Subject: Robotic cobra for our online range

Hello,

We sell toys only online and want a robotic cobra for children from five up. Switched on, it should slither over a hard floor with its head raised and hood spread, flick its tongue and light its eyes. It needs no remote control. We plan 300,000 a year. It will sell at about 20 dollars, so we need it packed at the factory gate for under 5 dollars.

It travels lying straight in a carton that we already stock, 500 mm long, 90 mm wide and 110 mm high inside. Please keep it under 200 g with its cells, because postage steps up after that.

It should run at 3 V on ordinary alkaline cells that parents can replace, for 2.5 hours a set, at 0.2 m/s or more along its track. The cells must stay out of reach without a tool, and no loose screw should be left to lose.

Most of our returns are toys that arrive broken or die in the first week. The usual causes are a parcel dropped from a metre, a child holding the wheels while the motor runs, or a child pushing the toy along by hand. It has to survive all three.

It must pass EN 71 and ASTM F963. In particular, the tail, the tongue and the fangs must each stand a pull of 70 N, and the head must stand a child leaning on it with 50 N.

Regards,
Product manager, online toys

**Design reasoning**

**What the floor, the carton and the child ask for**

1. **Load cases.** Four cases size the toy: 50 N down on the hood, 70 N on tail, tongue and fangs, held wheels, and wheels pushed by hand. In normal running the head, about 100 g, rests on the driven wheels. At a friction of 1 they can pull about 1 N before they slip.

**Slithering on one motor**

2. **A driven head tows a passive body.** A motor in every joint would look livelier, but 19 joints rule it out at 5 dollars. Two motors, one for each wheel, would steer, but add 17 g, a second driver and more leads. One motor therefore turns the wheels, swings them from side to side and works the tongue.

3. **Body: 18 rings and a tail, at a pitch of 14.9 mm behind the longer first ring.** Each hinge bends 14° each way, so the chain curls to a radius of 14.9 / (2 sin 7°) = 61 mm. A pitch of 25 mm would save rings but only reach 103 mm. The toy measures 445 mm from tongue to tail.

4. **Free wheels under rings 1, 6, 12 and 17.** They are 10 mm across, roll forward and resist sliding sideways, so the body follows the head's track. A bare belly would cut the corners. Wheels under every ring would mean 36 instead of 8.

5. **Snap hinges.** Each ring but the first has a sleeve with two 2.4 mm pegs that snap into the ring ahead. The first ring snaps over a like sleeve on the gearbox. This saves a separate pin at all 19 hinges. A tail pull puts 35 N on each peg. At the tail a peg grips 0.45 mm, so the bearing pressure is 35 / (2.4 × 0.45) = 32 MPa, which is close to what ABS takes. With the sleeve's 0.2 mm play taken up, one peg grips only 0.25 mm and sees 58 MPa, which is too much.

**The turret under the chest**

6. **Wheels in a swivelling turret.** The 16 mm wheels stand on a 22 mm track. A wheel's outer corner sweeps √(12.5² + 8²) = 14.8 mm, which just suits a 30 mm turret cap inside a trunk 35 mm wide. A wider track would need a fatter snake.

7. **Drive along the steering axis.** An upright shaft on that axis turns the axle through two mitre gears, so the spur gears stay put while the turret swings. Two stages of 10 to 32 teeth, with one of 12 to 30 between them, give 25.6 to 1. At 9,000 rpm the wheels turn at 352 rpm, or 0.29 m/s. Two stages would give 0.74 m/s and leave less than half the torque. The rated 11.7 mN m gives 11.7 / 8 = 1.5 N at the tread, against the 1 N that the floor can hold. The motor idles at 12,000 rpm on 3 V, and on cells that sag to 2.4 V it loses a fifth of that under the same load. It drops to 9,000 - 2,400 = 6,600 rpm and the toy to 0.22 m/s. Three stages of 10 to 32 would load the motor less, but still leave only 0.19 m/s. With AA cells the head weighs up to 130 g, and the floor can hold 1.3 N.

8. **Steering by crank.** A fourth stage turns a 3 mm crank at 1.8 turns a second. An 8.8 mm rod rocks the turret's 6 mm arm by 30° each way. The crank sets the travel, so no end switch is needed. The snake covers 161 mm in each swing cycle, or about 11 rings.

9. **Turret bearing.** A 4.5 mm journal turns in a 4.6 mm bore. Its 6.6 mm shoulder carries the head. A central 50 N lean gives about 4 MPa there, against roughly 40 MPa at which moist PA6 yields, so greased plastic is enough and no ball bearing is bought. A lean off centre also tips the journal and is to be tested.

**Hands on the wheels**

10. **Two slipping clutches.** A fuse alone would spare the motor, but not the teeth when a hand pushes the wheels. Each clutch has three sprung acetal arms in a ring of 12 detents, and should slip at about 25 mN m. One guards the wheels, the other the cranks. Slipping both at once takes 25 + 25 / 3.2 = 33 mN m. The motor stalls at 42 mN m there, and at only 34 on cells at 2.4 V. That margin is too thin: the clutches must slip lower, or the fuse be shown to trip on a stall at 1.4 × 0.8 = 1.1 A. Each detent has a steep flank for driving and a ramp over 20° for being pushed, because a pushed arm spreads and would wedge on a steep flank.

**Fitting cells, motor and mouth**

11. **Two cells, upright in the back of the hood.** The model has AAA cells, because AA cells add 23 g and bring the toy to 193 g before any larger box or hood. At 0.45 A, however, 2.5 hours take 1.1 Ah, and an AAA cell gives less than 0.75 Ah. AA cells, with roughly 1.5 Ah, must replace it, with 7 g left for their box and hood. The motor, a size 130, lies in the trunk 15 to 40 mm behind the axle, where it balances the snout.

12. **Head split along the mouth.** The front and back shells draw along an axis 40° below level. The tongue slides along the same axis. Left and right halves would put a seam down the face.

13. **Tongue and fangs in TPU.** A second crank swings a rocker that moves the tongue about 6 mm. The 8 mm bar at the tongue's root is wider than its 4.1 mm channel, so a pull should end at the mouth liner. The bar's ends are only 1.2 mm thick, and must be thickened if they fold through in the pull test. If the tongue is drawn back when it is pulled, the rocker must first spring by up to 6 mm; that is to be tested. The stem sees 70 / 2.6 = 27 MPa at its thin end. A fang sees 13 MPa at its 2.6 mm root. The fangs are at least 1.8 mm thick right to their rounded ends: 70 / (π × 0.9²) = 28 MPa. A 0.7 mm tip would see 182 MPa and tear. The prongs need the same thickness, but end at 0.8 mm, where a pull makes 139 MPa. How a thicker fork joins the stem, which is only 1.6 mm thick at its end, has to be worked out.

**Making it**

At 300,000 a year, tools cost little per toy, so plastics are moulded close to finished.

- **Shells, rings, tail, mouth and battery parts: ABS, injection moulded.** ABS takes glue, which fixes the throat panel, the liner and the eyes. Side slides form what the main draw cannot. The tapering body needs 15 ring shapes.
- **Eyes: PC, moulded**, with a socket for a 3 mm lamp.
- **Gears, gear case and cover, clutches, cranks, rod, rocker, turret, hubs and free wheels: acetal and PA6, moulded.** Meshing gears on the spur train pair the two materials to limit wear. Pin gates sit in wells where a stub could rub.
- **Tyres: TPE, moulded**, stretched 0.4 mm over a rib.
- **Shafts and axles: steel, cold headed and knurled** where plastic is pressed on. Collars place the gears and clutches.
- **Contacts: spring steel strip, stamped and nickel plated.** The two cell springs are coiled and soldered on.
- **Board: FR4**, with a resettable fuse and a guard against reversed cells.
- **Bought:** motor, slide switch, lamps, cells, plugs and sockets, 19 screws of 2 × 6 mm, and the cover's captive M2 screw, washer and nut.

**Leads**

All leads are 28 AWG, stay in the head and cross no joint. Combs on the battery box hold the motor's leads off the rocker. The motor and lamps plug into the board. Three spare turns let the face lie 70 mm off the head while the lamps are connected.

**Assembly and service**

1. Press the pinion on the motor, the clutches on their shafts, and one mitre gear and the wheels on the axle.
2. Stack the drive upside down in the gear cover, close the case, then add cranks, rod, turret, the second mitre gear, axle and turret cap.
3. Fit nut, contacts, switch and board to the battery box.
4. Glue the mouth, throat panel and eyes into the front shell.
5. Screw battery box and drive into the back shell, and the belly plate to the drive. Pin the rocker in and plug in the leads.
6. Screw the face on and push the tongue in until it clips on its rocker. Fit the cells and cover.
7. Snap the rings and tail on in order, then press the free axles through their wheels.

Parents open only the battery cover. A repairer reaches the board and plugs through the face's four screws.

**Check against the brief**

| Target | Verdict |
|---|---|
| Carton 500 × 90 × 110 mm | 445 × 79 × 98 mm with AAA cells; up to 104 mm high with AA cells, which are 6 mm longer; to be checked on the redrawn hood |
| Under 200 g | 170 g estimated, 193 g and a larger box with AA cells; to be weighed |
| 0.2 m/s | To be tested: 0.29 m/s calculated at 3 V; at 2.4 V 6,600 / 25.6 = 258 rpm, or 0.22 m/s; too slow below about 2.3 V |
| 3 V | Met: two cells in series |
| Slither, tongue, eyes, no remote | All drawn, and started by one switch; to be tried on a hard floor, the eyes also at 2.4 V |
| 2.5 hours | Missed: an estimated 0.45 A × 2.5 h = 1.1 Ah, against less than 0.75 Ah in an AAA cell |
| Cells behind a tool, no loose screw | Met as assembled: two hooks and one captive screw; their hold in a drop is to be tested |
| Held or pushed wheels | To be tested, on worn cells too; friction spreads the clutches' slip, above all when pushed |
| 1 m parcel drop | To be tested in the carton, whose padding isn't drawn yet |
| 50 N on the head | To be tested |
| 70 N on the tail | Not met by the sum: the rear pegs are the weak spot, at up to 58 MPa; to be tested with a deeper grip |
| 70 N on tongue and fangs | Missed if the tongue is gripped at its ends: a 0.8 mm prong tip would see 139 MPa and tear. To be tested at the stem, at the fangs' roots and ends, and with the tongue drawn back |
| EN 71, ASTM F963 | To be tested; the tongue's thin tips are the main risk |
| Under 5 dollars | Not costed; one motor, snap hinges and plain bearings serve it, AA cells add a little |

The prongs are thin for their looks, but a child could choke on a torn one, so that can't stay. The fangs end thick and blunt for the same reason. I accept one trade-off: the tapering body costs 15 ring moulds. The 22 mm track under a tall head may tip on a door sill. That stays open: the buyer has yet to say whether the toy must cross sills, which would take a wider track and trunk.

The model below still lacks a thicker fork, deeper rear pegs and room for the bigger cells. Five things hold up its release, besides the costing, the buyer's answer on sills and the table's other tests:

1. Redraw the tongue's fork, at least 1.8 mm thick to its rounded ends, then pull tongue and fangs there.
2. Redraw battery box and hood round two AA cells, within 7 g and the carton's height, and weigh the toy.
3. Time a full run on those cells, and change the gearing if it ends below 0.2 m/s.
4. Deepen the rear pegs' grip, then pull the tail.
5. Lower the clutches' slip, or show that the fuse trips on a stall, with worn cells too.

design.py (build123d, millimetres) builds the pieces and their assembly, and ends with product, the parts list, where each made piece names the folder of its shop programs. Its other words: bodies: what moves as one, the first standing still; joins: how the copies of a body hold; joints: a tree, each at 0 in the pose drawn; flexible: thin and springy; stops: copies that meet at the end of a range; loops: pins that close a linkage; couples: gears, screws, belts and cables; followers: pushed along until they touch; rolls: how it runs on the floor; cables: drawn only; order: each copy with the way it comes from, and how far; show: about six seconds of the product at work; along: threaded on before the wire is fixed; pushed: stays until it is moved on; yearly: how many are made in a year; spec: the ratings, loads, sizes and flows of such a product; turn: leaves its place by turning; drives: what moves each axis. Part 1 of 3:

FILE: design.py
import functools
import math
from bisect import bisect
from itertools import accumulate

from build123d import *

# The snake looks along -y; the origin lies on the floor under the steering axis.

WALL = 1.6
DRAFT = 1
SHAFT, RUNNING, TIGHT = 2, 2.2, 1.95  # steel shafts and their bores; a tight one sits on a knurl
GEAR_BORE = 2.1  # the gear train's greased bores; the shafts' fine knurls pass them
COLLAR_D, COLLAR_T = 3.2, 0.6  # headed on a shaft, as the stop for what is pressed on it
LEAD_IN = 0.25
GATE_WELL, GATE_FLOOR, GATE_SINK = 1.2, 1, 0.5  # mouth, floor and depth of the well that keeps a pin gate's stub under a running face
LOW, HIGH = (Align.CENTER, Align.CENTER, Align.MIN), (Align.CENTER, Align.CENTER, Align.MAX)

# Body
BELLY = 4.5
NECK_GAP = 36.5
FIRST_LENGTH = 25
PITCH = 14.9
SEGMENTS = 18
GIRTH = ((0, 32, 25), (5, 32, 25), (9, 28.5, 23.2), (16, 23.4, 20.8), (18, 21, 19.2))  # gap's number, width, height
BACK_FULL, BELLY_FULL = 2.3, 2.8  # 2 is an ellipse, more is squarer
BEND = 14  # each way; the rings' edges meet there
BACK_GAP = 1
HINGE_OFFSET = 3.5  # from the gap to the pegs
SLEEVE_LIP = 3  # past the pegs
SLEEVE_SIDE, SLEEVE_TOP = 1.2, 0.2  # play in the ring ahead
SLEEVE_WALL = 1.2
PEG, PEG_HOLE = 2.4, 2.6
PEG_GRIP = ((0, 0.7), (6, 0.7), (18, 0.45))  # by the gap's number: the slim rings are stiffer and spring less far
NECK_PLAY = 0.1  # the first segment's front socket is wider by this, and the neck's pegs longer
TAB = 4.6  # it carries the lower peg between the free wheels ahead
SCALE_LENGTH, SCALE_ANGLE, SCALE_REACH = PITCH / 2, 20, 135
SCALE_DEPTH, SCALE_ORDER = 0.45, 4
WHEELED, PLAIN = (1, 6, 12, 17), (2, 3, 4, 5)  # segments with free wheels, and those that are alike
ROLLER_D, ROLLER_W, ROLLER_IN = 10, 1.8, 3.6
ROLLER_AHEAD = 4.6  # of the hinge behind it
ROLLER_PLAY = 0.25
ROLLER_GATE = Vector(0, ROLLER_D / 4, ROLLER_W / 2)  # on the side that faces its twin
TAIL = ((0, 21.2, 4.3, 23.7), (3.5, 21, 4.5, 23.7), (17, 18.8, 6.6, 23.7), (33, 15.2, 9.8, 24.2), (48, 10.8, 14.8, 25.6), (60, 6.6, 20.3, 27), (65, 4.2, 23.1, 27.4))  # y, width, low, high
TAIL_CORE = ((-4, 12.8, 7.3, 20.3), (33, 11.2, 12.2, 22.4), (48, 7.6, 16.5, 23.6), (60, 3.4, 22, 24.6))
TAIL_TILT = 6  # of its core
BENDS = (7, 1, 7, 10, 9, 1, -8, -13, -13, -13, -10, -6, -6, -9, -4, 5, 13, 13, 13)
ROLLER_BOSS, ROLLER_AXLE_L = 4.2, 11


def tan(degrees):
    return math.tan(math.radians(degrees))


def between(rows, at):
    """The sizes at a place between rows that begin with their place."""
    a, b = next((pair for pair in zip(rows, rows[1:]) if at <= pair[1][0]), rows[-2:])
    return [p + (q - p) * (at - a[0]) / (b[0] - a[0]) for p, q in zip(a[1:], b[1:])]


def ring(points):
    return Wire([Edge.make_spline(points, periodic=True, parameters=list(range(len(points) + 1)))])


def superellipse(angle, full):
    """A point of a rounded outline of unit size, by its angle from the top."""
    s, c = math.sin(math.radians(angle)), math.cos(math.radians(angle))
    r = (abs(s) ** full + abs(c) ** full) ** (-1 / full)
    return r * s, r * c


def oval_point(angle, y, width, low, high, full=BELLY_FULL, waist=None):
    """A point of the body's section, by its angle from the backbone."""
    upper, waist = math.cos(math.radians(angle)) > 0, waist or (low + high) / 2
    x, z = superellipse(angle, BACK_FULL if upper else full)
    return Vector(x * width / 2, y, waist + z * (high - waist if upper else waist - low))


def drafted(row, end, draft=0.7):
    """A section of tangent arcs that narrows by its draft on its way along y to end."""
    way = 1 if end > row[0] else -1
    plane, edges = Plane((0, row[0], 0), (1, 0, 0), (0, way, 0)), []

    def at(angle):
        return plane.to_local_coords(oval_point(way * angle, *row))

    for angle in range(0, 360, 45):
        (a, p), (b, q) = ((at(t), (at(t + 0.01) - at(t - 0.01)).normalized()) for t in (angle, angle + 45))
        corner = a + p * ((b - a).cross(q).Z / p.cross(q).Z)
        weights = (corner - b).length, (a - b).length, (corner - a).length
        joint = (a * weights[0] + corner * weights[1] + b * weights[2]) / sum(weights)
        edges += [Edge.make_tangent_arc(a, p, joint), Edge.make_tangent_arc(joint, b - a, b)]
    return plane.location * Solid.extrude_taper(Face(Wire(edges)), (0, 0, abs(end - row[0])), draft)


def tube(*rows, ruled=False):
    """A solid along y through rows of (y, width, low, high)."""
    return Solid.make_loft([ring([oval_point(angle, *row) for angle in range(-180, 180, 15)]) for row in rows], ruled)


def inset(row, side, top=None):
    y, width, low, high, *rest = row
    top = side if top is None else top
    return (y, width - 2 * side, low + top, high - top, *rest)


def mirrored(half):
    return [*half, *[(-x, y) for x, y in half[::-1]]]


def prism(outline, low, high):
    """An upright prism over an outline of (x, y) corners."""
    return Solid.extrude(Face(Wire.make_polygon([(x, y, low) for x, y in outline])), (0, 0, high - low))


def behind_edge(y, way, back=0):
    """All that lies beyond the V-shaped edge of a gap at y: rearward for way 1, forward for -1."""
    apex, far = BACK_GAP / 2 / tan(BEND / 2), 30
    half = [(apex, BACK_GAP / 2 + back), (far, far * tan(BEND / 2) + back), (far, 100)]
    return prism([(x, y + way * d) for x, d in half + [(-x, d) for x, d in half[::-1]]], -5, 60)


def scaled(blank, row_at, start, end, phase=0, reach=SCALE_REACH):
    """What is left of a blank inside a skin of domed diamond scales, which fade out toward the belly."""
    patches, steps = [], range(SCALE_ORDER + 1)
    for course in range(math.floor(2 * (start - phase) / SCALE_LENGTH), math.ceil(2 * (end - phase) / SCALE_LENGTH) + 1):
        for k in range(360 // SCALE_ANGLE):
            def pole(i, j):
                angle = (k + course / 2 + (i - j) / SCALE_ORDER / 2) * SCALE_ANGLE
                row = row_at(phase + (course - 1 + (i + j) / SCALE_ORDER) * SCALE_LENGTH / 2)
                crease = {i, j} & {0, SCALE_ORDER}
                fade = min(max((reach - abs((angle + 180) % 360 - 180)) / SCALE_ANGLE, 0), 1)
                return oval_point(angle, *inset(row, SCALE_DEPTH * fade * min(row[1] / 20, 1) if crease else 0))
            patches.append(Face.make_bezier_surface([[pole(i, j) for j in steps] for i in steps]))
    halves = blank.split(Shell(patches), keep=Keep.ALL)
    return min(halves, key=lambda solid: solid.bounding_box(optimal=False).size.X)


def girth(gap, y):
    width, height = between(GIRTH, gap)
    return (y, width, BELLY, BELLY + height)


def sleeve_row(gap, y, taper):
    return inset(girth(gap, y), WALL + SLEEVE_SIDE + taper, WALL + SLEEVE_TOP + taper / 2)


def pegs(gap, y, lead):
    """The two snap pegs of a hinge, with a ramp on the side that goes in first; the ring that takes them and their sleeve spring oval."""
    more, (grip,) = NECK_PLAY * (gap == 0), between(PEG_GRIP, gap)
    _, _, low, high = inset(girth(gap, y), WALL - more)
    made = []
    for z, way in ((high, 1), (low, -1)):
        with BuildPart(Plane((0, y, z), (1, 0, 0), (0, 0, way)), mode=Mode.PRIVATE) as peg:
            with Locations((0, 0, grip)):
                Cylinder(PEG / 2, grip + more + SLEEVE_TOP + SLEEVE_WALL / 2, align=HIGH)
            split(bisect_by=Plane((0, y, z + way * grip), z_dir=(0, lead * (grip + 0.1), way * PEG / 2)), keep=Keep.BOTTOM)
        made.append(peg.part)
    return made


def front_sleeve(gap):
    """The sleeve that enters the ring ahead."""
    return drafted(sleeve_row(gap, HINGE_OFFSET + 2.6, 0), -SLEEVE_LIP).fuse(*pegs(gap, 0, -1))


def wheel_notches(number):
    """They clear the free wheels ahead; in the slimmest sleeve they run out at the sides."""
    half = ROLLER_IN + ROLLER_W if number < SEGMENTS else ROLLER_D
    with BuildPart(mode=Mode.PRIVATE) as notches:
        with BuildSketch():
            with Locations((0, -2)):
                RectangleRounded(2 * (half + 1.2), 8, 0.5)
            with Locations((0, 2)):
                SlotCenterToCenter(4, TAB, rotation=90, mode=Mode.SUBTRACT)
        extrude(amount=ROLLER_D + 1)
    return notches.part


def link_length(number):
    return FIRST_LENGTH - 2 * HINGE_OFFSET if number == 1 else PITCH


def segment_gaps(number):
    return (-HINGE_OFFSET if number == 1 else HINGE_OFFSET), link_length(number) + HINGE_OFFSET


def segment_row(number, y):
    front, rear = segment_gaps(number)
    return girth(number - 1 + (y - front) / (rear - front), y)


def axle_place(number):
    return link_length(number) - ROLLER_AHEAD


@functools.cache
def segment_rooms(number):
    """The rooms that open rearward and forward, less the pad over a wheel axle. The first segment has a socket at each end."""
    front, rear = segment_gaps(number)
    middle = axle_place(number)
    with BuildPart(mode=Mode.PRIVATE) as socket:
        add(drafted(inset(girth(number, rear + 1), WALL), middle if number == 1 else front - 1))
        if number > 1:
            add(behind_edge(front, 1, WALL), mode=Mode.INTERSECT)
            add(drafted(inset(sleeve_row(number - 1, front + 5, 0), SLEEVE_WALL - 0.1), -SLEEVE_LIP - 1))
    rooms = [socket.part] + [drafted(inset(girth(0, front - 1), WALL - NECK_PLAY), middle)] * (number == 1)
    if number not in WHEELED:
        return rooms
    with BuildPart(mode=Mode.PRIVATE) as pad:
        with Locations((0, middle, ROLLER_D / 2)):
            Cylinder(ROLLER_BOSS / 2, 2 * ROLLER_IN, rotation=(0, 90, 0))
            if number > 1:
                Box(2 * ROLLER_IN, 5.5, ROLLER_BOSS, align=(Align.CENTER, Align.MAX, Align.CENTER))
    return [room - pad.part for room in rooms]


@functools.cache
def segment_outside(number):
    front, rear = segment_gaps(number)
    with BuildPart(mode=Mode.PRIVATE) as outside:
        add(scaled(behind_edge(front, 1) & behind_edge(rear, -1), functools.partial(segment_row, number), front, rear, front))
        if number > 1:
            add(front_sleeve(number - 1))
        if number in WHEELED:
            with Locations((0, axle_place(number), ROLLER_D / 2 - 0.1)):
                Cylinder(ROLLER_BOSS / 2, 2 * ROLLER_IN, rotation=(0, 90, 0))
    return outside.part


def axle_seat(number):
    """It runs right across the belly, so that side pins can form it and the axle can go in."""
    return Solid.make_cylinder(RUNNING / 2, 50, Plane((-25, axle_place(number), (ROLLER_D + SHAFT - RUNNING) / 2), z_dir=(1, 0, 0)))


def segment_holes(number):
    """Peg holes, the notches behind a pair of free wheels, and the slots and bearing of its own pair."""
    length = link_length(number)
    with BuildPart(mode=Mode.PRIVATE) as holes:
        with Locations(*[(0, y, 0) for y in ((0, length) if number == 1 else (length,))]):
            Cylinder(PEG_HOLE / 2, 40, align=LOW)
        if number - 1 in WHEELED:
            add(wheel_notches(number))
        if number in WHEELED:
            y = axle_place(number)
            with Locations(*[(side * (ROLLER_IN + ROLLER_W / 2), y, 0) for side in (-1, 1)]):
                Box(ROLLER_W + 2 * ROLLER_PLAY, ROLLER_D + 2 * ROLLER_PLAY, 8.5, align=LOW)
            reach = 0.26 * segment_row(number, y)[1] - ROLLER_IN
            with Locations(*[(side * (ROLLER_IN + reach / 2), y, 0) for side in (-1, 1)]):
                Box(reach, RUNNING + 0.2, 8.5, align=LOW)
            add(axle_seat(number))
    return holes.part


@functools.cache
def make_segment(number):
    with BuildPart() as segment:
        add(segment_outside(number))
        for room in segment_rooms(number):
            add(room, mode=Mode.SUBTRACT)
        add(segment_holes(number), mode=Mode.SUBTRACT)
    return segment.part


def tail_row(y):
    return tuple(along(TAIL, [row[0] for row in TAIL], y))


def tail_room():
    return tube(*TAIL_CORE, ruled=True)


@functools.cache
def tail_outside():
    end, width, low, high = TAIL[-1]
    with BuildPart(mode=Mode.PRIVATE) as outside:
        add(scaled(behind_edge(HINGE_OFFSET, 1).split(Plane.XZ.offset(-end), Keep.TOP), tail_row, HINGE_OFFSET, end, HINGE_OFFSET))
        with Locations((0, end - 0.3, (low + high) / 2 - 0.1)):
            Sphere(width / 2 + 0.25)
        add(front_sleeve(SEGMENTS))
    return outside.part


def make_tail():
    with BuildPart() as tail:
        add(tail_outside())
        add(tail_room(), mode=Mode.SUBTRACT)
    return tail.part


def gate_well(gate, way):
    """The well round a pin gate, in a face that looks up (way 1) or down (-1)."""
    return Solid.make_cone(GATE_WELL / 2, GATE_FLOOR / 2, GATE_SINK, Plane(gate, z_dir=(0, 0, -way)))


def make_free_wheel():
    """z = 0 is its middle."""
    with BuildPart() as wheel:
        Cylinder(ROLLER_D / 2, ROLLER_W)
        fillet(wheel.edges().filter_by(GeomType.CIRCLE), 0.5)
        Hole(TIGHT / 2)
        chamfer([edge for edge in wheel.edges().filter_by(GeomType.CIRCLE) if edge.radius < TIGHT], LEAD_IN)
        add(gate_well(ROLLER_GATE, 1), mode=Mode.SUBTRACT)
    return wheel.part


# Head: the skin
SKIN = 1.5
GAPE = 40  # the mouth's axis below the level; the shells part and the tongue slides along it
BACKWARD = Vector(0, math.cos(math.radians(GAPE)), math.sin(math.radians(GAPE)))
MOUTH = Plane((0, 0, 0), (1, 0, 0), -BACKWARD)  # x across, y up and forward, z out of the mouth
HOOD = (  # backbone (y, z), rim (x, y, z), wing (x, y, z), fold (x, y, z), gullet (x, y, z), breast (y, z)
    (-3, 5.8, 13.5, -7, 5.8, 12.5, -10, 5.8, 10, -10.5, 5.8, 5, -11, 5.8, -11, 5.8),
    (-1, 7.8, 16.2, -8.3, 7.8, 15, -12.3, 7.8, 12, -13.7, 7.8, 6, -14, 7.8, -14, 7.8),
    (1, 11, 17.8, -10.2, 11, 16.2, -14.5, 11, 12.5, -16.7, 11, 6, -17.5, 11, -17.5, 11),
    (2, 15.5, 18.6, -11.2, 15.5, 16.8, -15.8, 15.5, 12.5, -18.5, 15.5, 6, -20, 15.5, -20, 15.5),
    (2, 22, 19.6, -9.8, 22, 17.3, -15, 22, 12.5, -18.3, 22, 6, -20.5, 22, -21, 22),
    (2.5, 30.5, 21.5, -5.1, 30.5, 18, -10.5, 30.5, 13.5, -15.3, 30.5, 6, -19, 30.5, -19.5, 30.5),
    (4.8, 40, 24.8, 0.2, 40, 19.5, -4.5, 40, 14, -10.3, 40, 6, -14.5, 40, -15, 40),
    (9, 53, 30.8, 4.8, 53, 22, 0.5, 53, 14.5, -5.8, 53, 6, -10, 53, -10.5, 53),
    (11.6, 67, 36.8, 7.6, 66, 24, 2.7, 63, 15, -4.5, 61, 7, -11.5, 60, -12.5, 59.5),
    (11.2, 78, 39.4, 7.6, 76.5, 25, 1.5, 71, 15, -7.5, 67, 9, -15, 64, -16, 63),
    (7.2, 88.5, 38.4, 4, 85, 24, -2.5, 79, 14.8, -12.5, 71, 10, -18.5, 66.5, -19, 65.5),
    (-1.5, 95.3, 33.8, -3, 90, 21, -8.5, 83.5, 14.3, -17.5, 73.5, 11, -21.5, 68.5, -22, 67.5),
    (-13, 97.8, 25, -13.5, 91.6, 17, -16.5, 85.5, 14, -22.5, 75.5, 12, -25, 70.5, -25, 69.5),
    (-26, 96.8, 16.8, -26.5, 91.4, 13.8, -27, 86.5, 13.4, -29, 78, 11.8, -30, 73, -30, 72),
    (-38, 94.4, 13.2, -38, 90.4, 12, -38, 86.5, 12, -38, 79, 10.6, -38, 74, -38, 73),
    (-46, 92.3, 10.8, -46, 88.6, 10, -46, 85, 10, -46, 79, 8.8, -46, 74.5, -46, 73.5),
    (-53, 89.4, 8.6, -53, 86.4, 8.1, -53, 83.5, 8.1, -53, 79, 7.2, -53, 75.8, -53, 75.3),
    (-57.5, 87, 6.8, -57.5, 84.8, 6.4, -57.5, 82.6, 6.2, -57.5, 79.8, 5, -57.5, 77.8, -57.5, 77.3),
    (-59.8, 85, 4.6, -59.8, 83.5, 4.4, -59.8, 82.2, 4.1, -59.8, 80.8, 2.8, -59.8, 79.6, -59.8, 79.4),
    (-60.8, 83.1, 2, -60.8, 82.5, 1.9, -60.8, 82, 1.7, -60.8, 81.5, 1, -60.8, 81.2, -60.8, 81.1),
)
RIM, SEAM_RISE = 3, 0.5  # thickness of the hood's edge; over the head the seam lies this far above its middle
SWELLS = (  # middle (x, y, z), spread (x, y, z), height
    (12, -41, 89, 4, 7, 1.8, 1.1),  # brow
    (12, -37, 85, 5, 5.5, 2.8, -0.4),  # eye socket
    (12, -37.3, 82, 4, 4, 1.1, 0.5),  # lower eyelid
    (13, -32.3, 85.7, 4, 1.3, 3, 0.55),  # fold behind the eye
    (12, -37, 79.3, 5, 8, 2.6, 1),  # cheek
    (14, -28.5, 79.5, 4, 2.6, 2, 0.7),  # jowl
    (14, -28.5, 85, 4, 1.8, 4, -0.4),  # temple
    (9, -50.5, 83.2, 4, 5.5, 1.2, -0.55),  # furrow to the nostril
    (8, -51, 79.8, 4, 5, 1.8, 0.6),  # upper lip
    (0, -58.5, 78.5, 1.8, 2.5, 1.8, -0.9),  # its notch
    (5.5, -57, 84.5, 2.5, 2.5, 2, 0.6),  # nostril
    (7.5, -55, 83, 3, 1.2, 1, -0.5),  # its pit
    (7, -40, 93, 4, 8, 4, 0.8),  # crown over the eye
    (0, -12, 97, 5, 22, 6, 0.3),  # crest
    (24, -2, 93, 9, 9, 6, 0.3),  # shoulder of the hood
)
CREASE, RIM_PLATE, LIP_PLATE, WRINKLE = 0.22, 5.5, 3.5, 3.5  # depth, and pitches on the hood's edge, the upper lip and the temple
RIB_FROM, RIB_TO, RIB_PITCH, RIB_GROWTH, RIB_RISE, RIB_HEIGHT = 16, 74, 3, 0.09, 0.45, 0.065  # height: a share of the pitch
THROAT = (  # z, half width, y of the widest line, y of the front
    (6.2, 10, -12, -14.5), (8, 11.8, -14.3, -17.6), (11.5, 12.9, -16.8, -20.8), (17, 13.2, -18.3, -23.8), (25, 13.4, -17.2, -25), (34, 14.3, -13.6, -23),
    (43, 15, -9, -19.8), (52, 15.5, -6, -16.4), (58, 15.7, -5.6, -15.4), (63, 15.8, -7.4, -17.8), (68, 15.9, -11, -20.5), (71, 15.6, -14, -21), (73, 13, -15.5, -20),
)
PLATES = (6.2, 13, 20, 27.5, 35, 43, 49.5, 55, 59.5, 64, 73)  # edges of the throat's cross plates
THROAT_WALL, THROAT_ROLL = 1.9, 3  # its edge rolls back into the hood
PLATE_STEP, PLATE_FLUTE, PLATE_COLUMNS = 0.55, 0.5, 12
JAW = (  # along the mouth, half width, underside, widest line, top
    (-44, 15, 58, 68, 90), (-34, 15, 58, 68.5, 90), (-27, 13.9, 59.2, 70, 90), (-18, 11.1, 62.8, 71.5, 90), (-9.5, 8.7, 65.3, 71.5, 86),
    (-3, 6.7, 66.5, 71.5, 81), (0.4, 5, 67.2, 71.2, 77), (2.2, 3.1, 68.4, 70.9, 74), (2.8, 1.2, 69.8, 70.6, 71.6),
)
JAW_FULL = 2.7
JAW_TOP = 81.5  # inside the head
GULLET = ((-44, 12, 58.6), (-34, 11.7, 59.6), (-27, 11.2, 60.9), (-18, 9.4, 64.4), (-9.5, 7.2, 66.8), (-3, 5.2, 67.9), (-0.3, 3.9, 68.4), (1, 2.5, 69.2))  # along the mouth, half width, floor
GULLET_WIDEST = 72
UPPER_LIP = ((-25.7, 74), (-32, 75.8), (-38.5, 76.6), (-45, 76.7), (-53, 77.8), (-58, 78.6), (-66, 80.3))
LOWER_LIP = ((-25.7, 74), (-32.1, 67.2), (-38.6, 60.9), (-44.5, 55.6), (-56, 45.6))
TRUNK = (  # y, width, belly, back, fullness of the belly
    (-13, 34.5, 6.3, 38, 3.6), (-2, 35.4, 5.6, 39.5, 3.6), (5, 35.4, 5.2, 36.2, 3.6), (12, 34.8, 4.9, 33.2, 3.6), (20, 34, 4.7, 31.2, 3.5), (29, 33, 4.5, 30, 3.3), (37, 32, 4.5, 29.5, 2.8),
)
TRUNK_WALL = 1.8
TRUNK_SCALES = 120  # how far from the backbone they reach
WAIST = 17  # the trunk's widest line
SEAM = 11  # belly plate to back shell


def along(rows, places, at):
    """The sizes at a place on smooth curves through the rows."""
    k = min(max(bisect(places, at) - 1, 0), len(rows) - 2)
    step = places[k + 1] - places[k]
    t = (at - places[k]) / step

    def rates(i):
        a, b = max(i - 1, 0), min(i + 1, len(rows) - 1)
        before, after = places[i] - places[a], places[b] - places[i]
        if not before * after:
            return [(q - p) / (before + after) for p, q in zip(rows[a], rows[b])]
        return [((m - p) * after / before + (q - m) * before / after) / (before + after) for p, m, q in zip(rows[a], rows[i], rows[b])]

    return [(1 + 2 * t) * (1 - t) ** 2 * a + t * (1 - t) ** 2 * step * p + t * t * (3 - 2 * t) * b + t * t * (t - 1) * step * q for a, b, p, q in zip(rows[k], rows[k + 1], rates(k), rates(k + 1))]


def stations(rows, count, start=0.0, end=0.0):
    """Rows at even steps, from start after the first to end before the last."""
    places = [0, *accumulate(max(abs(q - p) for p, q in zip(a, b)) for a, b in zip(rows, rows[1:]))]
    return [along(rows, places, start + (places[-1] - start - end) * k / (count - 1)) for k in range(count)]


def flip(point):
    return Vector(-point.X, point.Y, point.Z)


def hood_cage(row):
    """The corners that one section of the hood is drawn into, from the breast round by both rims."""
    back, rim, wing, fold, gullet, breast = Vector(0, *row[:2]), Vector(row[2:5]), Vector(row[5:8]), Vector(row[8:11]), Vector(row[11:14]), Vector(0, *row[14:])
    arch, inward = back - Vector(0, rim.Y, rim.Z), Vector(-1, 0, 0)
    edge = arch.normalized() * min(RIM / 2, arch.length / 3)
    tuck = min(RIM, (rim.X - wing.X) / 2)
    half = [gullet, fold, wing, rim - edge * 1.4 + inward * tuck, rim - edge, rim + edge, rim + edge * 1.1 + arch * 0.12 + inward * min(RIM, rim.X / 6),
            rim + arch * 0.72 + edge * 0.15 + inward * rim.X * 0.38, rim + arch * 0.97 + inward * rim.X * 0.72]
    return [breast, *half, back, *map(flip, half[::-1])]


def drawn(cage, steps):
    """Points of the smooth closed curve inside a cage."""
    weights = [((1 - t) ** 3 / 6, (3 * t**3 - 6 * t * t + 4) / 6, (-3 * t**3 + 3 * t * t + 3 * t + 1) / 6, t**3 / 6) for t in (i / steps for i in range(steps))]
    return [sum((cage[(k + i - 1) % len(cage)] * w for i, w in enumerate(ws)), Vector()) for k in range(len(cage)) for ws in weights]


def normals(net):
    """The outward normals of a net of rings."""
    last = len(net) - 1
    return [[(row[(k + 1) % len(row)] - row[k - 1]).cross(net[min(i + 1, last)][k] - net[max(i - 1, 0)][k]).normalized() for k in range(len(row))] for i, row in enumerate(net)]


def skin(net):
    """A solid through a net of rings, whose first and last are laid flat."""
    def flat(points):
        middle = sum(points, Vector()) / len(points)
        way = sum(((a - middle).cross(b - middle) for a, b in zip(points, points[1:] + points[:1])), Vector()).normalized()
        return [p - way * (p - middle).dot(way) for p in points]
    return Solid.make_loft([ring(points) for points in (flat(net[0]), *net[1:-1], flat(net[-1]))])


def ramp(value, a, b):
    t = min(max((value - a) / (b - a), 0), 1)
    return t * t * (3 - 2 * t)


def relief(point, corner):
    """How far the face's swells and creases and the hood's ribs stand off the smooth skin; corner counts from the breast."""
    x, y, z = abs(point.X), point.Y, point.Z
    height = sum(h * math.exp(-(((x - a) / u) ** 2 + ((y - b) / v) ** 2 + ((z - c) / w) ** 2)) for a, b, c, u, v, w, h in SWELLS)
    for place, share in (((z - y) / RIM_PLATE, ramp(z, 72, 84) * ramp(y, -46, -40) * ramp(corner, 4, 5) * ramp(corner, 8, 7)),
                         ((y + 0.2 * z) / LIP_PLATE, ramp(z, 83, 81) * ramp(z, 75, 77) * ramp(y, -30, -33) * ramp(y, -55, -50)),
                         ((y - 0.7 * z) / WRINKLE, ramp(y, -17, -21) * ramp(y, -32, -29) * ramp(corner, 1.5, 2.2) * ramp(corner, 4, 3.3))):
        height -= CREASE * share * math.cos(math.pi * place) ** 4
    level = z - RIB_RISE * (x - 14)
    pitch = RIB_PITCH + RIB_GROWTH * max(level - RIB_FROM, 0)
    ribs = RIB_HEIGHT * pitch * math.cos(2 * math.pi * math.log(pitch / RIB_PITCH) / RIB_GROWTH)
    return height * ramp(y, HOOD[-1][0], HOOD[-3][0]) + ribs * ramp(level, RIB_FROM, RIB_FROM + 4) * ramp(level, RIB_TO, RIB_TO - 14) * ramp(corner, 1.2, 2) * ramp(corner, 3.9, 3.1)


def hood_net(wall=None):
    if wall is None:
        steps = 4
        rows = stations(HOOD, 300)
        net = [drawn(hood_cage(row), steps) for row in rows[:210:2] + rows[210:]]
        count = len(net[0])
        return [[p + n * relief(p, min(k, count - k) / steps) for k, (p, n) in enumerate(zip(*pair))] for pair in zip(net, normals(net))]
    cages = [hood_cage(row) for row in stations(HOOD, 48, 2.2 * wall, 3.4 * wall)]
    rooms = []
    for cage, ways in zip(cages, normals([drawn(cage, 1) for cage in cages])):
        sharp = wall * ramp((cage[5] - cage[3]).X, 1, 4)
        half = [p - n * wall - Vector(sharp * {4: 0.5, 5: 0.9, 6: 0.9, 7: 0.5}.get(k, 0), 0, 0) for k, (p, n) in enumerate(zip(cage[:11], ways))]
        rooms.append(drawn([*half, *map(flip, half[-2:0:-1])], 1))
    return rooms


@functools.cache
def hood(wall=None):
    """Hood and skull as one body: sculpted, or smooth and smaller by a wall."""
    return skin(hood_net(wall))


def throat_net(wall=None):
    net = []
    for z, half, widest, front in stations(THROAT, 130 if wall is None else 24, 3 * (wall or 0), 3 * (wall or 0)):
        k = min(bisect(PLATES, z), len(PLATES) - 1)
        rise, length = z - PLATES[k - 1], PLATES[k] - PLATES[k - 1]
        points = []
        for angle in range(-180, 180, 5 if wall is None else 15):
            x, y = superellipse(angle, 2.3)
            flute = math.sin(math.radians(angle) * PLATE_COLUMNS / 2) ** 6 * ramp(abs(angle), 75, 55)
            plate = PLATE_STEP * (ramp(rise, 0, 1.3) - ramp(rise, 1.3, length + 0.01) ** 2 - 0.6) + PLATE_FLUTE * (0.2 - flute)
            grow = plate * ramp(z, THROAT[0][0], 12) * ramp(abs(angle), 150, 110) if wall is None else -wall * (1 + 0.6 * ramp(z, 18, 8))
            points.append(Vector(x * (half + grow), widest - y * (widest - front + grow if y > 0 else THROAT_ROLL + 8 * (wall or 0)), z))
        net.append(points)
    return net


@functools.cache
def throat(wall=None):
    return skin(throat_net(wall))


@functools.cache
def jaw():
    """The lower jaw with the cheeks."""
    shape = [superellipse(angle, JAW_FULL) for angle in range(-180, 180, 15)]
    net = [[MOUTH.from_local_coords((x * half, widest + y * (top - widest if y > 0 else widest - under), out)) for x, y in shape] for out, half, under, widest, top in stations(JAW, 24)]
    return skin(net).split(Plane.XY.offset(JAW_TOP), Keep.BOTTOM)


@functools.cache
def gullet(wall=0.0):
    """The trough in the jaw, with drafted upright sides; smaller by a wall."""
    net = []
    for out, half, floor in stations(GULLET, 16, 0, 0.8 * wall):
        half, floor = half - wall, floor + wall * 1.05
        bottom = [(x * half, GULLET_WIDEST + y * (GULLET_WIDEST - floor)) for x, y in (superellipse(angle, JAW_FULL) for angle in range(90, 271, 15))]
        side = [(half + rise * tan(DRAFT), GULLET_WIDEST + rise) for rise in (2, 5, 9, 13, 17, 20)]
        outline = [*side[::-1], *bottom, *[(-x, y) for x, y in side], (0, GULLET_WIDEST + 23)]
        net.append([MOUTH.from_local_coords((x, y, out - 0.4 * wall * ramp(out, -10, 0))) for x, y in outline])
    return skin(net)


def trunk_row(y):
    return (*along(TRUNK, [row[0] for row in TRUNK], y), WAIST)


def trunk_rows(past=0.0):
    start, end = TRUNK[0][0] - past, TRUNK[-1][0] + past
    return [trunk_row(start + (end - start) * k / 9) for k in range(10)]


@functools.cache
def trunk_room():
    """Open below, so that the drive goes in from there."""
    rings = []
    for y, width, *rest in trunk_rows(1):
        row = inset((y, max(width, TRUNK[1][1] - 0.03 * y) if y < 0 else width, *rest), TRUNK_WALL)
        arch = [oval_point(angle, *row) for angle in range(-90, 91, 15)]
        side = [arch[-1] + Vector(drop * tan(DRAFT), 0, -drop) for drop in (3, 6, 9, 12, 15)]
        rings.append(ring([Vector(0, y, -3), *map(flip, side[::-1]), *arch, *side]))
    return Solid.make_loft(rings)


def across(face):
    return Solid.extrude(Pos(-80, 0, 0) * face, (160, 0, 0))


@functools.cache
def behind_rim():
    """All that lies behind the hood's rim, where the two shells meet."""
    rim = [Vector(0, y, z + SEAM_RISE * ramp(y - z, -82, -92)) for y, z in (row[3:5] for row in stations(HOOD, 40, 8, 7))]
    line = Edge.make_spline([Vector(0, -6.5, 2), *rim])
    corners = [line @ 1, line @ 1 + MOUTH.y_dir * 110, (0, 130, 170), (0, 130, -90), (0, 50, -90), line @ 0]
    return across(Face(Wire([line, *Wire.make_polygon(corners, close=False).edges()])))


def gape():
    """The open mouth, seen from the side."""
    lips = [Edge.make_spline([Vector(0, y, z) for y, z in lip]) for lip in (UPPER_LIP, LOWER_LIP)]
    return across(Face(Wire([*lips, Edge.make_line(lips[0] @ 1, lips[1] @ 1)])))


# Fasteners
SCREW, SCREW_L, SCREW_HEAD, SCREW_HEAD_H = 2, 6, 3.8, 1.66  # thread-forming, cross recess
PILOT, CLEAR, HEAD_ROOM, BOSS = 1.6, 2.2, 4.2, 4.2
PLATE = 1.2  # walls of the hidden mouldings

# Gears
MODULE, PRESSURE, SHIFT, BACKLASH = 0.5, 20, 0.3, 0.1
PINION, WHEEL, MITRE = 10, 32, 16  # teeth
QUICK_PINION, QUICK_WHEEL = 12, 30  # teeth of the middle stage, on the same centres; it keeps the toy fast enough on ageing cells
PINION_RADII, WHEEL_RADII = (1.9, 3.1), (7.2, 8.45)  # root and tip; with all play taken up the contact ratio is 1.1
STAGE = WHEEL / PINION
LAY_SHAFT = -MODULE * (PINION + WHEEL) / 2  # its y; the main shaft is the steering axis
FACE, PINION_FACE = 2.1, 2.6
MITRE_TOE, MITRE_HEEL, MITRE_D = 2.6, 5.3, 8.7  # from the apex
CROWN_IN, CROWN_OUT, CROWN_TIP, CROWN_ROOT = 7.8, 9.1, 2.1, 3.3  # radii, and heights over the motor's axis
MOTOR_Y, MOTOR_Z = 15, 17.3  # middle of its front face
MOTOR_D, MOTOR_FLATS, MOTOR_L, MOTOR_CAP, MOTOR_BOSS, MOTOR_SHAFT_L = 20.1, 15.1, 25, 5, 6.1, 9  # size 130
MOTOR_TAB = 6.6
MOTOR_PINION_Y, MOTOR_PINION_L = 10.3, 2.8
CROWN_FOOT, CROWN_BACK, CROWN_HUB = 19.3, 21.7, 6.2
LEVELS = (22, 24.4, 27.4)  # undersides of the compound gear, the clutch gear and the crank wheel
CLUTCH_FACE = 2.8  # of the two wheels that hold a clutch
CLUTCH_T, CLUTCH_R, CLUTCH_DETENTS, CLUTCH_ARMS, CLUTCH_ARM_W, CLUTCH_SPAN = 1.8, 5.6, 12, 3, 1.3, 85
CLUTCH_NOSE, CLUTCH_GRIP, CLUTCH_FLANK = 1.9, 0.4, 32  # width, depth in its detent and ramp angle; it slips at 25 mN m, with 1% of strain in the arms
CLUTCH_RAMP = 20  # degrees of rim that a detent's back flank takes; it lets go when the toy is pushed forward by hand
CROWN_FLAT = 8.8  # from the axis to the gate's flat on the rim, whose stub then passes the lay shaft
MITRE_GATE = Vector(0, 2.4, MITRE_HEEL)  # on the heel
SPIDER_GATE = Vector(2.1, 0, CLUTCH_T).rotate(Axis.Z, CLUTCH_SPAN)  # at a spoke's root
CLUTCH_GEAR_GATE = Vector(CLUTCH_R + 0.85, 0).rotate(Axis.Z, 3.5 * 360 / WHEEL)  # on the rim, behind a tooth and between two detents
CRANK_WHEEL_GATE = CLUTCH_GEAR_GATE + Vector(0, 0, CLUTCH_FACE)  # likewise, on its back

# Turret
DRIVE_D, DRIVE_W, DRIVE_IN = 16, 3, 9.5
AXLE_Z = DRIVE_D / 2
HUB_D, HUB_W, HUB_RIB, TYRE_STRETCH, TREAD_NOTCHES = 12, 2.9, 0.4, 0.4, 24
TURRET_X, TURRET_Y, TURRET_ROOF, TURRET_W = 5.4, 4.7, 14.3, 14.8  # half sizes of the gears' room; top and width of its roof
TURRET_UNDER, TURRET_BEVEL = 13.4, 0.7  # underside of the roof; its rear edge falls away under the motor's pinion
TURRET_SCREW, TURRET_BEARING = 8.2, 8.9
JOURNAL, JOURNAL_PLAY, SHOULDER, SHOULDER_Z = 4.5, 0.1, 6.6, 14.8  # greased
CAP_D, OPENING_D = 30, 30.8
THROW, ROD_L, TILLER, CRANK_W = 3, 8.8, 6, 5
ROD_PIN, ROD_EYE, ROD_W, ROD_T, TILLER_H = 2.6, 4.6, 2.4, 1.6, 2
PIN_WAY, PIN_WAY_FROM, PIN_WAY_SPAN = 3.4, 203, 95  # the crank's pin passes through the rod and runs in this arc about the tiller: width and angles
SWING = [math.degrees(math.acos((TILLER**2 + LAY_SHAFT**2 - (ROD_L + way * THROW) ** 2) / (-2 * TILLER * LAY_SHAFT))) for way in (-1, 1)]
STEER = (SWING[1] - SWING[0]) / 2
TILLER_PIN = Vector(0, -TILLER).rotate(Axis.Z, sum(SWING) / 2)
TO_TILLER = TILLER_PIN - Vector(0, LAY_SHAFT)
CRANK_ANGLE = math.degrees(math.atan2(TO_TILLER.Y, TO_TILLER.X) - math.acos((THROW**2 + TO_TILLER.length**2 - ROD_L**2) / (2 * THROW * TO_TILLER.length)))
CRANK_PIN = Vector(0, LAY_SHAFT) + Vector(THROW, 0).rotate(Axis.Z, CRANK_ANGLE)

# Gearbox
DECK, CEILING = 19.1, 30.4  # its seam and the roof's underside
ROOF = CEILING + PLATE
DECK_T, DECK_STEP = 2.4, -4.6  # behind this y the deck is thick, and carries the head on the turret
CASE_IN = MOTOR_D / 2 + 0.15
CASE_NOSE = 8.9  # radius inside, round the lay shaft
CASE_END, CASE_CORNER, ROOF_SLOPE = 35, 3, 26
NECK = NECK_GAP + HINGE_OFFSET
SIDE_SCREW, FRONT_SCREW, FRONT_SEAT = 12.1, -9.8, 17.2  # x of all gearbox screws, y and z of the front pair
REAR_SCREW, BELLY_SCREWS, BELLY_SEAT = 24.5, (18.5, 30.5), 8.3  # y, y, z
EAR_X, EAR_U, EAR_DEPTH, EAR_R, EAR_T = 13.7, 27.5, 17, 2.7, 1.4  # it hangs in the back shell by two ears
LUG_X, LUG_Y, LUG_U, LUG_TOP = 12.8, (27.2, 29.2), -2, 22.8  # and its rear by two lugs, whose undersides lie along the mouth's axis
CRANK_H, TONGUE_THROW, TONGUE_PIN_H = 1.7, 2.5, 3
CRANK_TOP = DECK - PLATE - 0.1
ROD_Z, CRANK_PIN_END = TURRET_ROOF + 0.1, TURRET_UNDER + 0.4
MAIN_FOOT, LAY_FOOT, SHAFT_TOP = AXLE_Z + MITRE_TOE, CRANK_TOP - CRANK_H, ROOF + 0.1 + CRANK_H  # gear and cranks are pressed flush with these ends
MAIN_SHAFT_L, LAY_SHAFT_L, AXLE_L = SHAFT_TOP - MAIN_FOOT, SHAFT_TOP - LAY_FOOT, 2 * (DRIVE_IN + HUB_W)
COLLAR_SINK = COLLAR_T - 0.1  # into its clutch spider
MAIN_COLLAR, LAY_COLLAR, AXLE_COLLAR = LEVELS[1] + COLLAR_SINK - COLLAR_T - MAIN_FOOT, LEVELS[2] + CLUTCH_FACE - COLLAR_SINK - LAY_FOOT, AXLE_L / 2 + MITRE_TOE - COLLAR_T


def polar(radius, degrees):
    return Vector(radius, 0).rotate(Axis.Z, degrees)


def involute(degrees):
    return math.degrees(tan(degrees)) - degrees


def toothed(count, flank, phase):
    """A wheel's outline; flank lists (radius, half the tooth's angle) at root, base, middle and tip."""
    edges = []
    for k in range(count):
        at = phase + 360 * k / count
        rising, falling = ([polar(r, at + way * half) for r, half in flank] for way in (-1, 1))
        edges += [Edge.make_line(*rising[:2]), Edge.make_three_point_arc(*rising[1:]), Edge.make_line(rising[3], falling[3]),
                  Edge.make_three_point_arc(*falling[:0:-1]), Edge.make_line(falling[1], falling[0]), Edge.make_line(falling[0], rising[0].rotate(Axis.Z, 360 / count))]
    return Face(Wire(edges))


def half_tooth(count, shift, radius):
    """Half the angle that an involute tooth takes at a radius."""
    base = MODULE * count / 2 * math.cos(math.radians(PRESSURE))
    thick = math.pi / 2 + 2 * shift * tan(PRESSURE) - BACKLASH / MODULE / 2
    return math.degrees(thick / count) + involute(PRESSURE) - involute(math.degrees(math.acos(min(base / radius, 1))))


def spur(count):
    """A pinion has a tooth on the y axis, a wheel a gap."""
    small = count in (PINION, QUICK_PINION)
    shift, usual, rims = (SHIFT, PINION, PINION_RADII) if small else (-SHIFT, WHEEL, WHEEL_RADII)
    root, tip = (r + MODULE * (count - usual) / 2 for r in rims)
    base = MODULE * count / 2 * math.cos(math.radians(PRESSURE))
    radii = (root, base + 0.02, (base + tip) / 2, tip)
    return toothed(count, [(r, half_tooth(count, shift, r)) for r in radii], 90 if small else 90 + 180 / count)


def bore(size, low, high):
    """A bore along z with a lead-in at both ends."""
    r = size / 2
    corners = [(0, low), (r + LEAD_IN, low), (r, low + LEAD_IN), (r, high - LEAD_IN), (r + LEAD_IN, high), (0, high)]
    return Solid.revolve(Face(Wire.make_polygon([(x, 0, z) for x, z in corners])), 360, Axis.Z)


def post(size, height, draft=DRAFT):
    """A drafted round post that stands on its wide end."""
    return Solid.make_cone(size / 2, size / 2 - height * tan(draft), height) if draft else Solid.make_cylinder(size / 2, height)


def pilot(depth):
    """A drafted hole for a thread-forming screw; its mouth is the origin and it runs up z."""
    return post(PILOT + 0.05, depth, 0.6)


def make_motor_pinion():
    with BuildPart() as pinion:
        extrude(spur(PINION), MOTOR_PINION_L, (0, 0, 1))
        add(bore(TIGHT, 0, MOTOR_PINION_L), mode=Mode.SUBTRACT)
    return pinion.part


def crown_tooth():
    """At each radius it is the rack that rolls on the motor's pinion; z = 0 is the motor's axis."""
    sections = []
    for radius in (CROWN_IN, (CROWN_IN + CROWN_OUT) / 2, CROWN_OUT - 0.2):
        rolling = radius / STAGE
        slope = tan(math.degrees(math.acos(MODULE * PINION / 2 * math.cos(math.radians(PRESSURE)) / rolling)))
        half = math.pi * radius / WHEEL - rolling * math.radians(half_tooth(PINION, SHIFT, rolling)) - BACKLASH / 2
        sections.append(Wire.make_polygon([(radius, way * (half + (z - rolling) * slope), z) for way, z in ((-1, CROWN_TIP), (1, CROWN_TIP), (1, CROWN_ROOT), (-1, CROWN_ROOT))]))
    return Solid.make_loft(sections, ruled=True)


def make_crown_gear():
    """The motor's pinion lifts its hub against the main shaft's steel collar."""
    back, foot = CROWN_BACK - MOTOR_Z, CROWN_FOOT - MOTOR_Z
    with BuildPart() as gear:
        with Locations((0, 0, back)):
            Cylinder(CROWN_OUT, back - CROWN_ROOT, align=HIGH)
            Cylinder(CROWN_HUB / 2, back - foot, align=HIGH)
        with PolarLocations(0, WHEEL, 180 / WHEEL):
            add(crown_tooth())
        split(bisect_by=Plane.YZ.offset(CROWN_FLAT), keep=Keep.BOTTOM)
        extrude(Pos(0, 0, back) * spur(QUICK_PINION), PINION_FACE, (0, 0, 1))
        add(bore(GEAR_BORE, foot, back + PINION_FACE), mode=Mode.SUBTRACT)
    return gear.part


def make_compound_gear():
    top = LEVELS[2] - 0.1 - LEVELS[0]
    with BuildPart() as gear:
        extrude(spur(QUICK_WHEEL), FACE, (0, 0, 1))
        extrude(Pos(0, 0, FACE) * spur(PINION), top - FACE, (0, 0, 1))
        with BuildSketch():  # it leaves a web between hub and rim
            Circle(WHEEL_RADII[0] - 1.8)
            Circle(JOURNAL / 2, mode=Mode.SUBTRACT)
        extrude(amount=FACE - PLATE, mode=Mode.SUBTRACT)
        add(bore(GEAR_BORE, 0, top), mode=Mode.SUBTRACT)
    return gear.part


def clutch_nose(grow=0.0):
    """A clutch arm's nose on the x axis or, grown, its detent."""
    tip, half, foot = CLUTCH_R + CLUTCH_GRIP + grow, CLUTCH_NOSE / 2, CLUTCH_R - 0.2 - CLUTCH_ARM_W
    shoulder = tip - half * tan(CLUTCH_FLANK)
    with BuildSketch(mode=Mode.PRIVATE) as nose:
        Polygon((foot, -half), (shoulder, -half), (tip, 0), (shoulder, half), (foot, half), align=None)
        fillet(nose.vertices().sort_by(Axis.X)[-1], 0.4)
    return nose.sketch


def clutch_detent():
    """Its steep flank pulls the arm. The back flank is a long ramp, since a pushed arm spreads and would wedge on a steep one."""
    with BuildSketch(mode=Mode.PRIVATE) as detent:
        add(clutch_nose(0.02))
        floor = detent.sketch.bounding_box().max.X
        with BuildLine():
            flank = ThreePointArc(polar(floor, 0), polar((floor + CLUTCH_R) / 2, -CLUTCH_RAMP / 2), polar(CLUTCH_R, -CLUTCH_RAMP))
            Polyline(flank @ 1, (0, 0), flank @ 0)
        make_face()
    return detent.sketch


def clutch_pocket():
    with BuildPart(mode=Mode.PRIVATE) as pocket:
        with BuildSketch():
            Circle(CLUTCH_R)
            with PolarLocations(0, CLUTCH_DETENTS):
                add(clutch_detent())
        extrude(amount=CLUTCH_T + 0.1)
    return pocket.part


def make_clutch_gear():
    """It turns the cranks by its pinion, and the main shaft by the detents in its rim."""
    top = CEILING - 0.2 - LEVELS[1]
    with BuildPart() as gear:
        extrude(spur(WHEEL), CLUTCH_FACE, (0, 0, 1))
        extrude(Pos(0, 0, CLUTCH_FACE) * spur(PINION), top - CLUTCH_FACE, (0, 0, 1))
        add(clutch_pocket(), mode=Mode.SUBTRACT)
        add(bore(GEAR_BORE, CLUTCH_T + 0.1, top), mode=Mode.SUBTRACT)
        add(gate_well(CLUTCH_GEAR_GATE, -1), mode=Mode.SUBTRACT)
    return gear.part


def make_clutch_spider():
    """Its spring arms, which the gear pulls, slip when the wheels or the turret are held. The seat for the shaft's collar sets which way up it goes."""
    with BuildSketch() as arm:
        with BuildLine():
            CenterArc((0, 0), CLUTCH_R - 0.2 - CLUTCH_ARM_W / 2, 0, CLUTCH_SPAN)
        trace(line_width=CLUTCH_ARM_W)
        add(clutch_nose())
        with PolarLocations(CLUTCH_R - 2, 1, CLUTCH_SPAN):
            SlotOverall(3.5, 1.4)
    with BuildPart() as spider:
        with BuildSketch():
            Circle(CLUTCH_R - 2.6)
            with PolarLocations(0, CLUTCH_ARMS):
                add(arm.sketch)
        extrude(amount=CLUTCH_T)
        Cone(CLUTCH_R - 0.1 + CLUTCH_T, CLUTCH_R - 0.1, CLUTCH_T, align=LOW, mode=Mode.INTERSECT)  # it leads the noses into the wheel
        Cylinder(COLLAR_D / 2 + 0.1, COLLAR_SINK, align=LOW, mode=Mode.SUBTRACT)
        add(bore(TIGHT, COLLAR_SINK, CLUTCH_T + LEAD_IN), mode=Mode.SUBTRACT)
        add(gate_well(SPIDER_GATE, 1), mode=Mode.SUBTRACT)
    return spider.part


def make_crank_wheel():
    """It turns the lay shaft by the detents in its rim."""
    with BuildPart() as wheel:
        extrude(spur(WHEEL), CLUTCH_FACE, (0, 0, 1))
        add(clutch_pocket(), mode=Mode.SUBTRACT)
        add(bore(GEAR_BORE, CLUTCH_T + 0.1, CLUTCH_FACE + LEAD_IN), mode=Mode.SUBTRACT)
        add(gate_well(CRANK_WHEEL_GATE, 1), mode=Mode.SUBTRACT)
    return wheel.part


def make_mitre_gear():
    """Its apex is the origin; the flanks are spherical involutes."""
    pitch, cone = math.pi / 4, MODULE * MITRE / 2 * math.sqrt(2)
    base = math.asin(math.sin(pitch) * math.cos(math.radians(PRESSURE)))
    root, tip = pitch - math.atan(1.25 * MODULE / cone), pitch + math.atan(0.9 * MODULE / cone)

    def unrolled(angle):
        angle = max(angle, base)
        return math.acos(min(math.cos(angle) / math.cos(base), 1)) / math.sin(base) - math.acos(min(math.tan(base) / math.tan(angle), 1))

    half = (math.pi / 2 - BACKLASH / MODULE / 2) / MITRE + unrolled(pitch)
    flank = [(math.tan(angle), math.degrees(half - unrolled(angle))) for angle in (root, base + 0.003, (base + tip) / 2, tip)]
    with BuildPart() as gear:
        loft([Pos(0, 0, z) * toothed(MITRE, [(z * r, angle) for r, angle in flank], 0) for z in (MITRE_TOE, MITRE_HEEL)], ruled=True)
        Cylinder(MITRE_D / 2, MITRE_HEEL + 1, align=LOW, mode=Mode.INTERSECT)
        add(bore(TIGHT, MITRE_TOE, MITRE_HEEL), mode=Mode.SUBTRACT)
        add(gate_well(MITRE_GATE, 1), mode=Mode.SUBTRACT)
    return gear.part


def make_shaft(length, collar=None):
    """Knurled where it is pressed into plastic."""
    with BuildPart() as shaft:
        Cylinder(SHAFT / 2, length, align=LOW)
        chamfer(shaft.edges().filter_by(GeomType.CIRCLE), LEAD_IN)
        if collar:
            with Locations((0, 0, collar)):
                Cylinder(COLLAR_D / 2, COLLAR_T, align=LOW)
    return shaft.part


def make_main_shaft():
    return make_shaft(MAIN_SHAFT_L, MAIN_COLLAR)


def make_lay_shaft():
    return make_shaft(LAY_SHAFT_L, LAY_COLLAR)


def make_axle():
    return make_shaft(AXLE_L, AXLE_COLLAR)


def make_free_axle():
    return make_shaft(ROLLER_AXLE_L)


def make_crank(throw, pin, height):
    with BuildPart() as crank:
        with BuildSketch():
            SlotCenterPoint((throw / 2, 0), (throw, 0), CRANK_W)
        extrude(amount=CRANK_H)
        with Locations((throw, 0, CRANK_H)):
            add(post(pin, height, 0.6))
        chamfer(crank.edges().group_by(Axis.Z)[-1], LEAD_IN)
        add(bore(TIGHT, 0, CRANK_H), mode=Mode.SUBTRACT)
    return crank.part


def make_steering_crank():
    return make_crank(THROW, ROD_PIN, LAY_FOOT - CRANK_PIN_END)


def make_tongue_crank():
    return make_crank(TONGUE_THROW, SHAFT, TONGUE_PIN_H)


def make_steering_rod():
    with BuildPart() as rod:
        with BuildSketch():
            with Locations((ROD_L / 2, 0)):
                Rectangle(ROD_L, ROD_W)
                with GridLocations(ROD_L, 0, 2, 1):
                    Circle(ROD_EYE / 2)
        extrude(amount=ROD_T)
        with Locations((0, 0), (ROD_L, 0)):
            add(bore(ROD_PIN + 0.2, 0, ROD_T), mode=Mode.SUBTRACT)
    return rod.part


def wheel_rim(size):
    """The hub's rim, with the rib that keeps the tyre on."""
    r, middle = size / 2, DRIVE_W / 2
    with BuildPart(mode=Mode.PRIVATE) as body:
        with BuildSketch(Plane.XZ):
            Polygon((0, 0), (r, 0), (r, middle - 0.6), (r + HUB_RIB, middle - 0.2), (r + HUB_RIB, middle + 0.2), (r, middle + 0.6), (r, DRIVE_W), (0, DRIVE_W), align=None)
        revolve(axis=Axis.Z)
    return body.part

def make_wheel_hub():
    """z = 0 is its inner face."""
    with BuildPart() as hub:
        add(wheel_rim(HUB_D))
        split(bisect_by=Plane.XY.offset(HUB_W), keep=Keep.BOTTOM)
        chamfer(hub.edges().group_by(Axis.Z)[-1], 0.3)
        Cylinder(JOURNAL / 2, DRIVE_IN - TURRET_BEARING - 0.2, align=HIGH)
        add(Solid.make_cylinder(HUB_D / 2 - PLATE, DRIVE_W - 1.5) - Solid.make_cylinder(JOURNAL / 2, DRIVE_W), mode=Mode.SUBTRACT)
        add(bore(TIGHT, TURRET_BEARING + 0.2 - DRIVE_IN, HUB_W), mode=Mode.SUBTRACT)
    return hub.part


def make_tyre():
    with BuildPart() as tyre:
        Cylinder(DRIVE_D / 2, DRIVE_W, align=LOW)
        fillet(tyre.edges().filter_by(GeomType.CIRCLE), 1)
        with PolarLocations(DRIVE_D / 2 + 0.15, TREAD_NOTCHES, 180 / TREAD_NOTCHES):
            Cylinder(0.4, DRIVE_W, align=LOW, mode=Mode.SUBTRACT)
        add(wheel_rim(HUB_D - TYRE_STRETCH), mode=Mode.SUBTRACT)
    return tyre.part


def axle_way():
    return Solid.make_cylinder(RUNNING / 2, 2 * DRIVE_IN, Plane((-DRIVE_IN, 0, AXLE_Z), z_dir=(1, 0, 0)))


def pin_way():
    with BuildSketch(mode=Mode.PRIVATE) as way:
        with BuildLine() as path:
            CenterArc(TILLER_PIN, ROD_L, PIN_WAY_FROM, PIN_WAY_SPAN)
        SlotArc(path.wire(), PIN_WAY)
    return way.sketch


def make_turret():
    rear = TURRET_Y + PLATE
    with BuildPart() as turret:
        with BuildSketch(Plane.XY.offset(TURRET_UNDER)):
            RectangleRounded(2 * (TURRET_X + PLATE + 0.2), 2 * rear, 1.5)
            SlotCenterToCenter(2 * TURRET_SCREW, BOSS + 0.2, rotation=90)
            RectangleRounded(2 * TURRET_BEARING, BOSS, 0.5)
        extrude(amount=AXLE_Z - TURRET_UNDER, taper=0.7)
        with BuildSketch(Plane.XY.offset(TURRET_UNDER)):  # the roof, and the shelf that keeps the rod on its pins
            with Locations(TILLER_PIN):
                Circle(ROD_L)
            Rectangle(TURRET_W, 30, mode=Mode.INTERSECT)
            Rectangle(TURRET_W, 2 * rear)
            add(pin_way(), mode=Mode.SUBTRACT)
        extrude(amount=TURRET_ROOF - TURRET_UNDER)
        with BuildSketch(Plane.YZ):
            Polygon((TURRET_Y, TURRET_ROOF), (rear, TURRET_ROOF - TURRET_BEVEL), (rear, TURRET_ROOF), align=None)
        extrude(amount=TURRET_BEARING, both=True, mode=Mode.SUBTRACT)
        with Locations((0, 0, TURRET_ROOF)):
            Cylinder(SHOULDER / 2, SHOULDER_Z - TURRET_ROOF, align=LOW)
            Cylinder(JOURNAL / 2, DECK - TURRET_ROOF, align=LOW)
            with Locations(TILLER_PIN):
                Cylinder(ROD_PIN / 2, TILLER_H, align=LOW)
        chamfer([edge for edge in turret.edges().filter_by(GeomType.CIRCLE) if edge.arc_center.Z > SHOULDER_Z + 1], LEAD_IN)
        with BuildSketch(Plane.XY.offset(AXLE_Z)):
            RectangleRounded(2 * TURRET_X + 0.1, 2 * TURRET_Y, 0.5)
        extrude(amount=TURRET_UNDER - AXLE_Z, taper=0.7, mode=Mode.SUBTRACT)
        add(bore(GEAR_BORE, TURRET_UNDER, DECK), mode=Mode.SUBTRACT)
        add(axle_way(), mode=Mode.SUBTRACT)
        with Locations((0, 0, AXLE_Z)), GridLocations(0, 2 * TURRET_SCREW, 1, 2):
            add(pilot(TURRET_UNDER - AXLE_Z), mode=Mode.SUBTRACT)
    return turret.part


def make_turret_cap():
    """It fills the belly's round opening and holds the axle up."""
    with BuildPart() as cap:
        with BuildSketch(Plane.YZ):
            with Locations((0, AXLE_Z)):
                Circle(TURRET_Y + 1)
        extrude(amount=TURRET_X + PLATE, both=True, taper=0)
        split(bisect_by=Plane.XY.offset(AXLE_Z), keep=Keep.BOTTOM)
        with BuildSketch(Plane.XY.offset(AXLE_Z)):
            Rectangle(2 * (TURRET_X + PLATE), 20)
        extrude(amount=-AXLE_Z, taper=DRAFT, mode=Mode.INTERSECT)
        with BuildSketch(Plane.XY.offset(AXLE_Z)):
            Circle(CAP_D / 2)
            with GridLocations(2 * TURRET_BEARING + 10, 0, 2, 1):
                RectangleRounded(10, DRIVE_D + 1.2, 0.6, mode=Mode.SUBTRACT)
        extrude(amount=-PLATE)
        with BuildSketch(Plane.XY.offset(AXLE_Z)):
            Rectangle(2 * TURRET_BEARING, BOSS)
        extrude(amount=-RUNNING / 2 - PLATE)
        with BuildPart(mode=Mode.SUBTRACT):
            with Locations((0, 0, AXLE_Z)):
                Cylinder(TURRET_Y, 2 * TURRET_X + 1, rotation=(0, 90, 0))
            with BuildSketch(Plane.XY.offset(AXLE_Z)):
                Rectangle(2 * TURRET_X + 0.1, 20)
            extrude(amount=-AXLE_Z, taper=0.7, mode=Mode.INTERSECT)
        add(axle_way(), mode=Mode.SUBTRACT)
        with GridLocations(0, 2 * TURRET_SCREW, 1, 2):
            Cylinder(CLEAR / 2, AXLE_Z, align=LOW, mode=Mode.SUBTRACT)
    return cap.part


def both_sides(*places):
    return [(side * x, *rest) for x, *rest in places for side in (-1, 1)]


def barrel(half, start, end, z, corner):
    """A drafted trough or hood from the gearbox's seam to z, with round long edges."""
    with BuildPart(mode=Mode.PRIVATE) as made:
        with BuildSketch(Plane.XY.offset(DECK)):
            with Locations((0, (start + end) / 2)):
                Rectangle(2 * half, end - start)
        extrude(amount=z - DECK, taper=0.7)
        if corner:
            fillet(made.edges().group_by(Axis.Z)[-1 if z > DECK else 0].filter_by(Axis.Y), corner)
    return made.part


def chamber(grow):
    """The plan of the gears' room."""
    nose, half = CASE_NOSE + grow, CASE_IN + grow
    lean = math.degrees(math.asin((half - nose) / -LAY_SHAFT))
    with BuildSketch(Plane.XY.offset(DECK), mode=Mode.PRIVATE) as plan:
        with BuildLine():
            front = CenterArc((0, LAY_SHAFT), nose, 180 + lean, 180 - 2 * lean)
            Polyline(front @ 1, (half, 0), (half, MOTOR_Y - PLATE + grow), (-half, MOTOR_Y - PLATE + grow), (-half, 0), front @ 0)
        make_face()
    return plan.sketch


def motor_house(way):
    """The lower (-1) or upper (1) half round the motor, which ends in the sleeve and peg that the body hangs on."""
    flat, end = MOTOR_Z + way * MOTOR_FLATS / 2, NECK + SLEEVE_LIP
    with BuildPart(mode=Mode.PRIVATE) as house:
        add(tube(sleeve_row(0, CASE_END - 2, 0), sleeve_row(0, end + 1, 0)))
        add(barrel(20, CASE_END - 1, end, DECK + way * 15, 0), mode=Mode.INTERSECT)
        add(pegs(0, NECK, 1)[way < 0])
        add(barrel(CASE_IN + PLATE, MOTOR_Y - PLATE, CASE_END, flat + way * PLATE, CASE_CORNER + PLATE))
    return house.part


def motor_pocket(way):
    """Its rear is open for the leads, but for a stop behind the motor."""
    flat = MOTOR_Z + way * MOTOR_FLATS / 2
    with BuildPart(mode=Mode.PRIVATE) as pocket:
        add(barrel(CASE_IN, MOTOR_Y - 0.15, NECK + 6, flat, CASE_CORNER))
        with BuildSketch(Plane.XY.offset(flat)):
            with Locations((0, MOTOR_Y + MOTOR_L + 0.05)):
                Rectangle(8, 1.8, align=(Align.CENTER, Align.MIN))
        extrude(amount=-way * 2.8, mode=Mode.SUBTRACT)
    return pocket.part
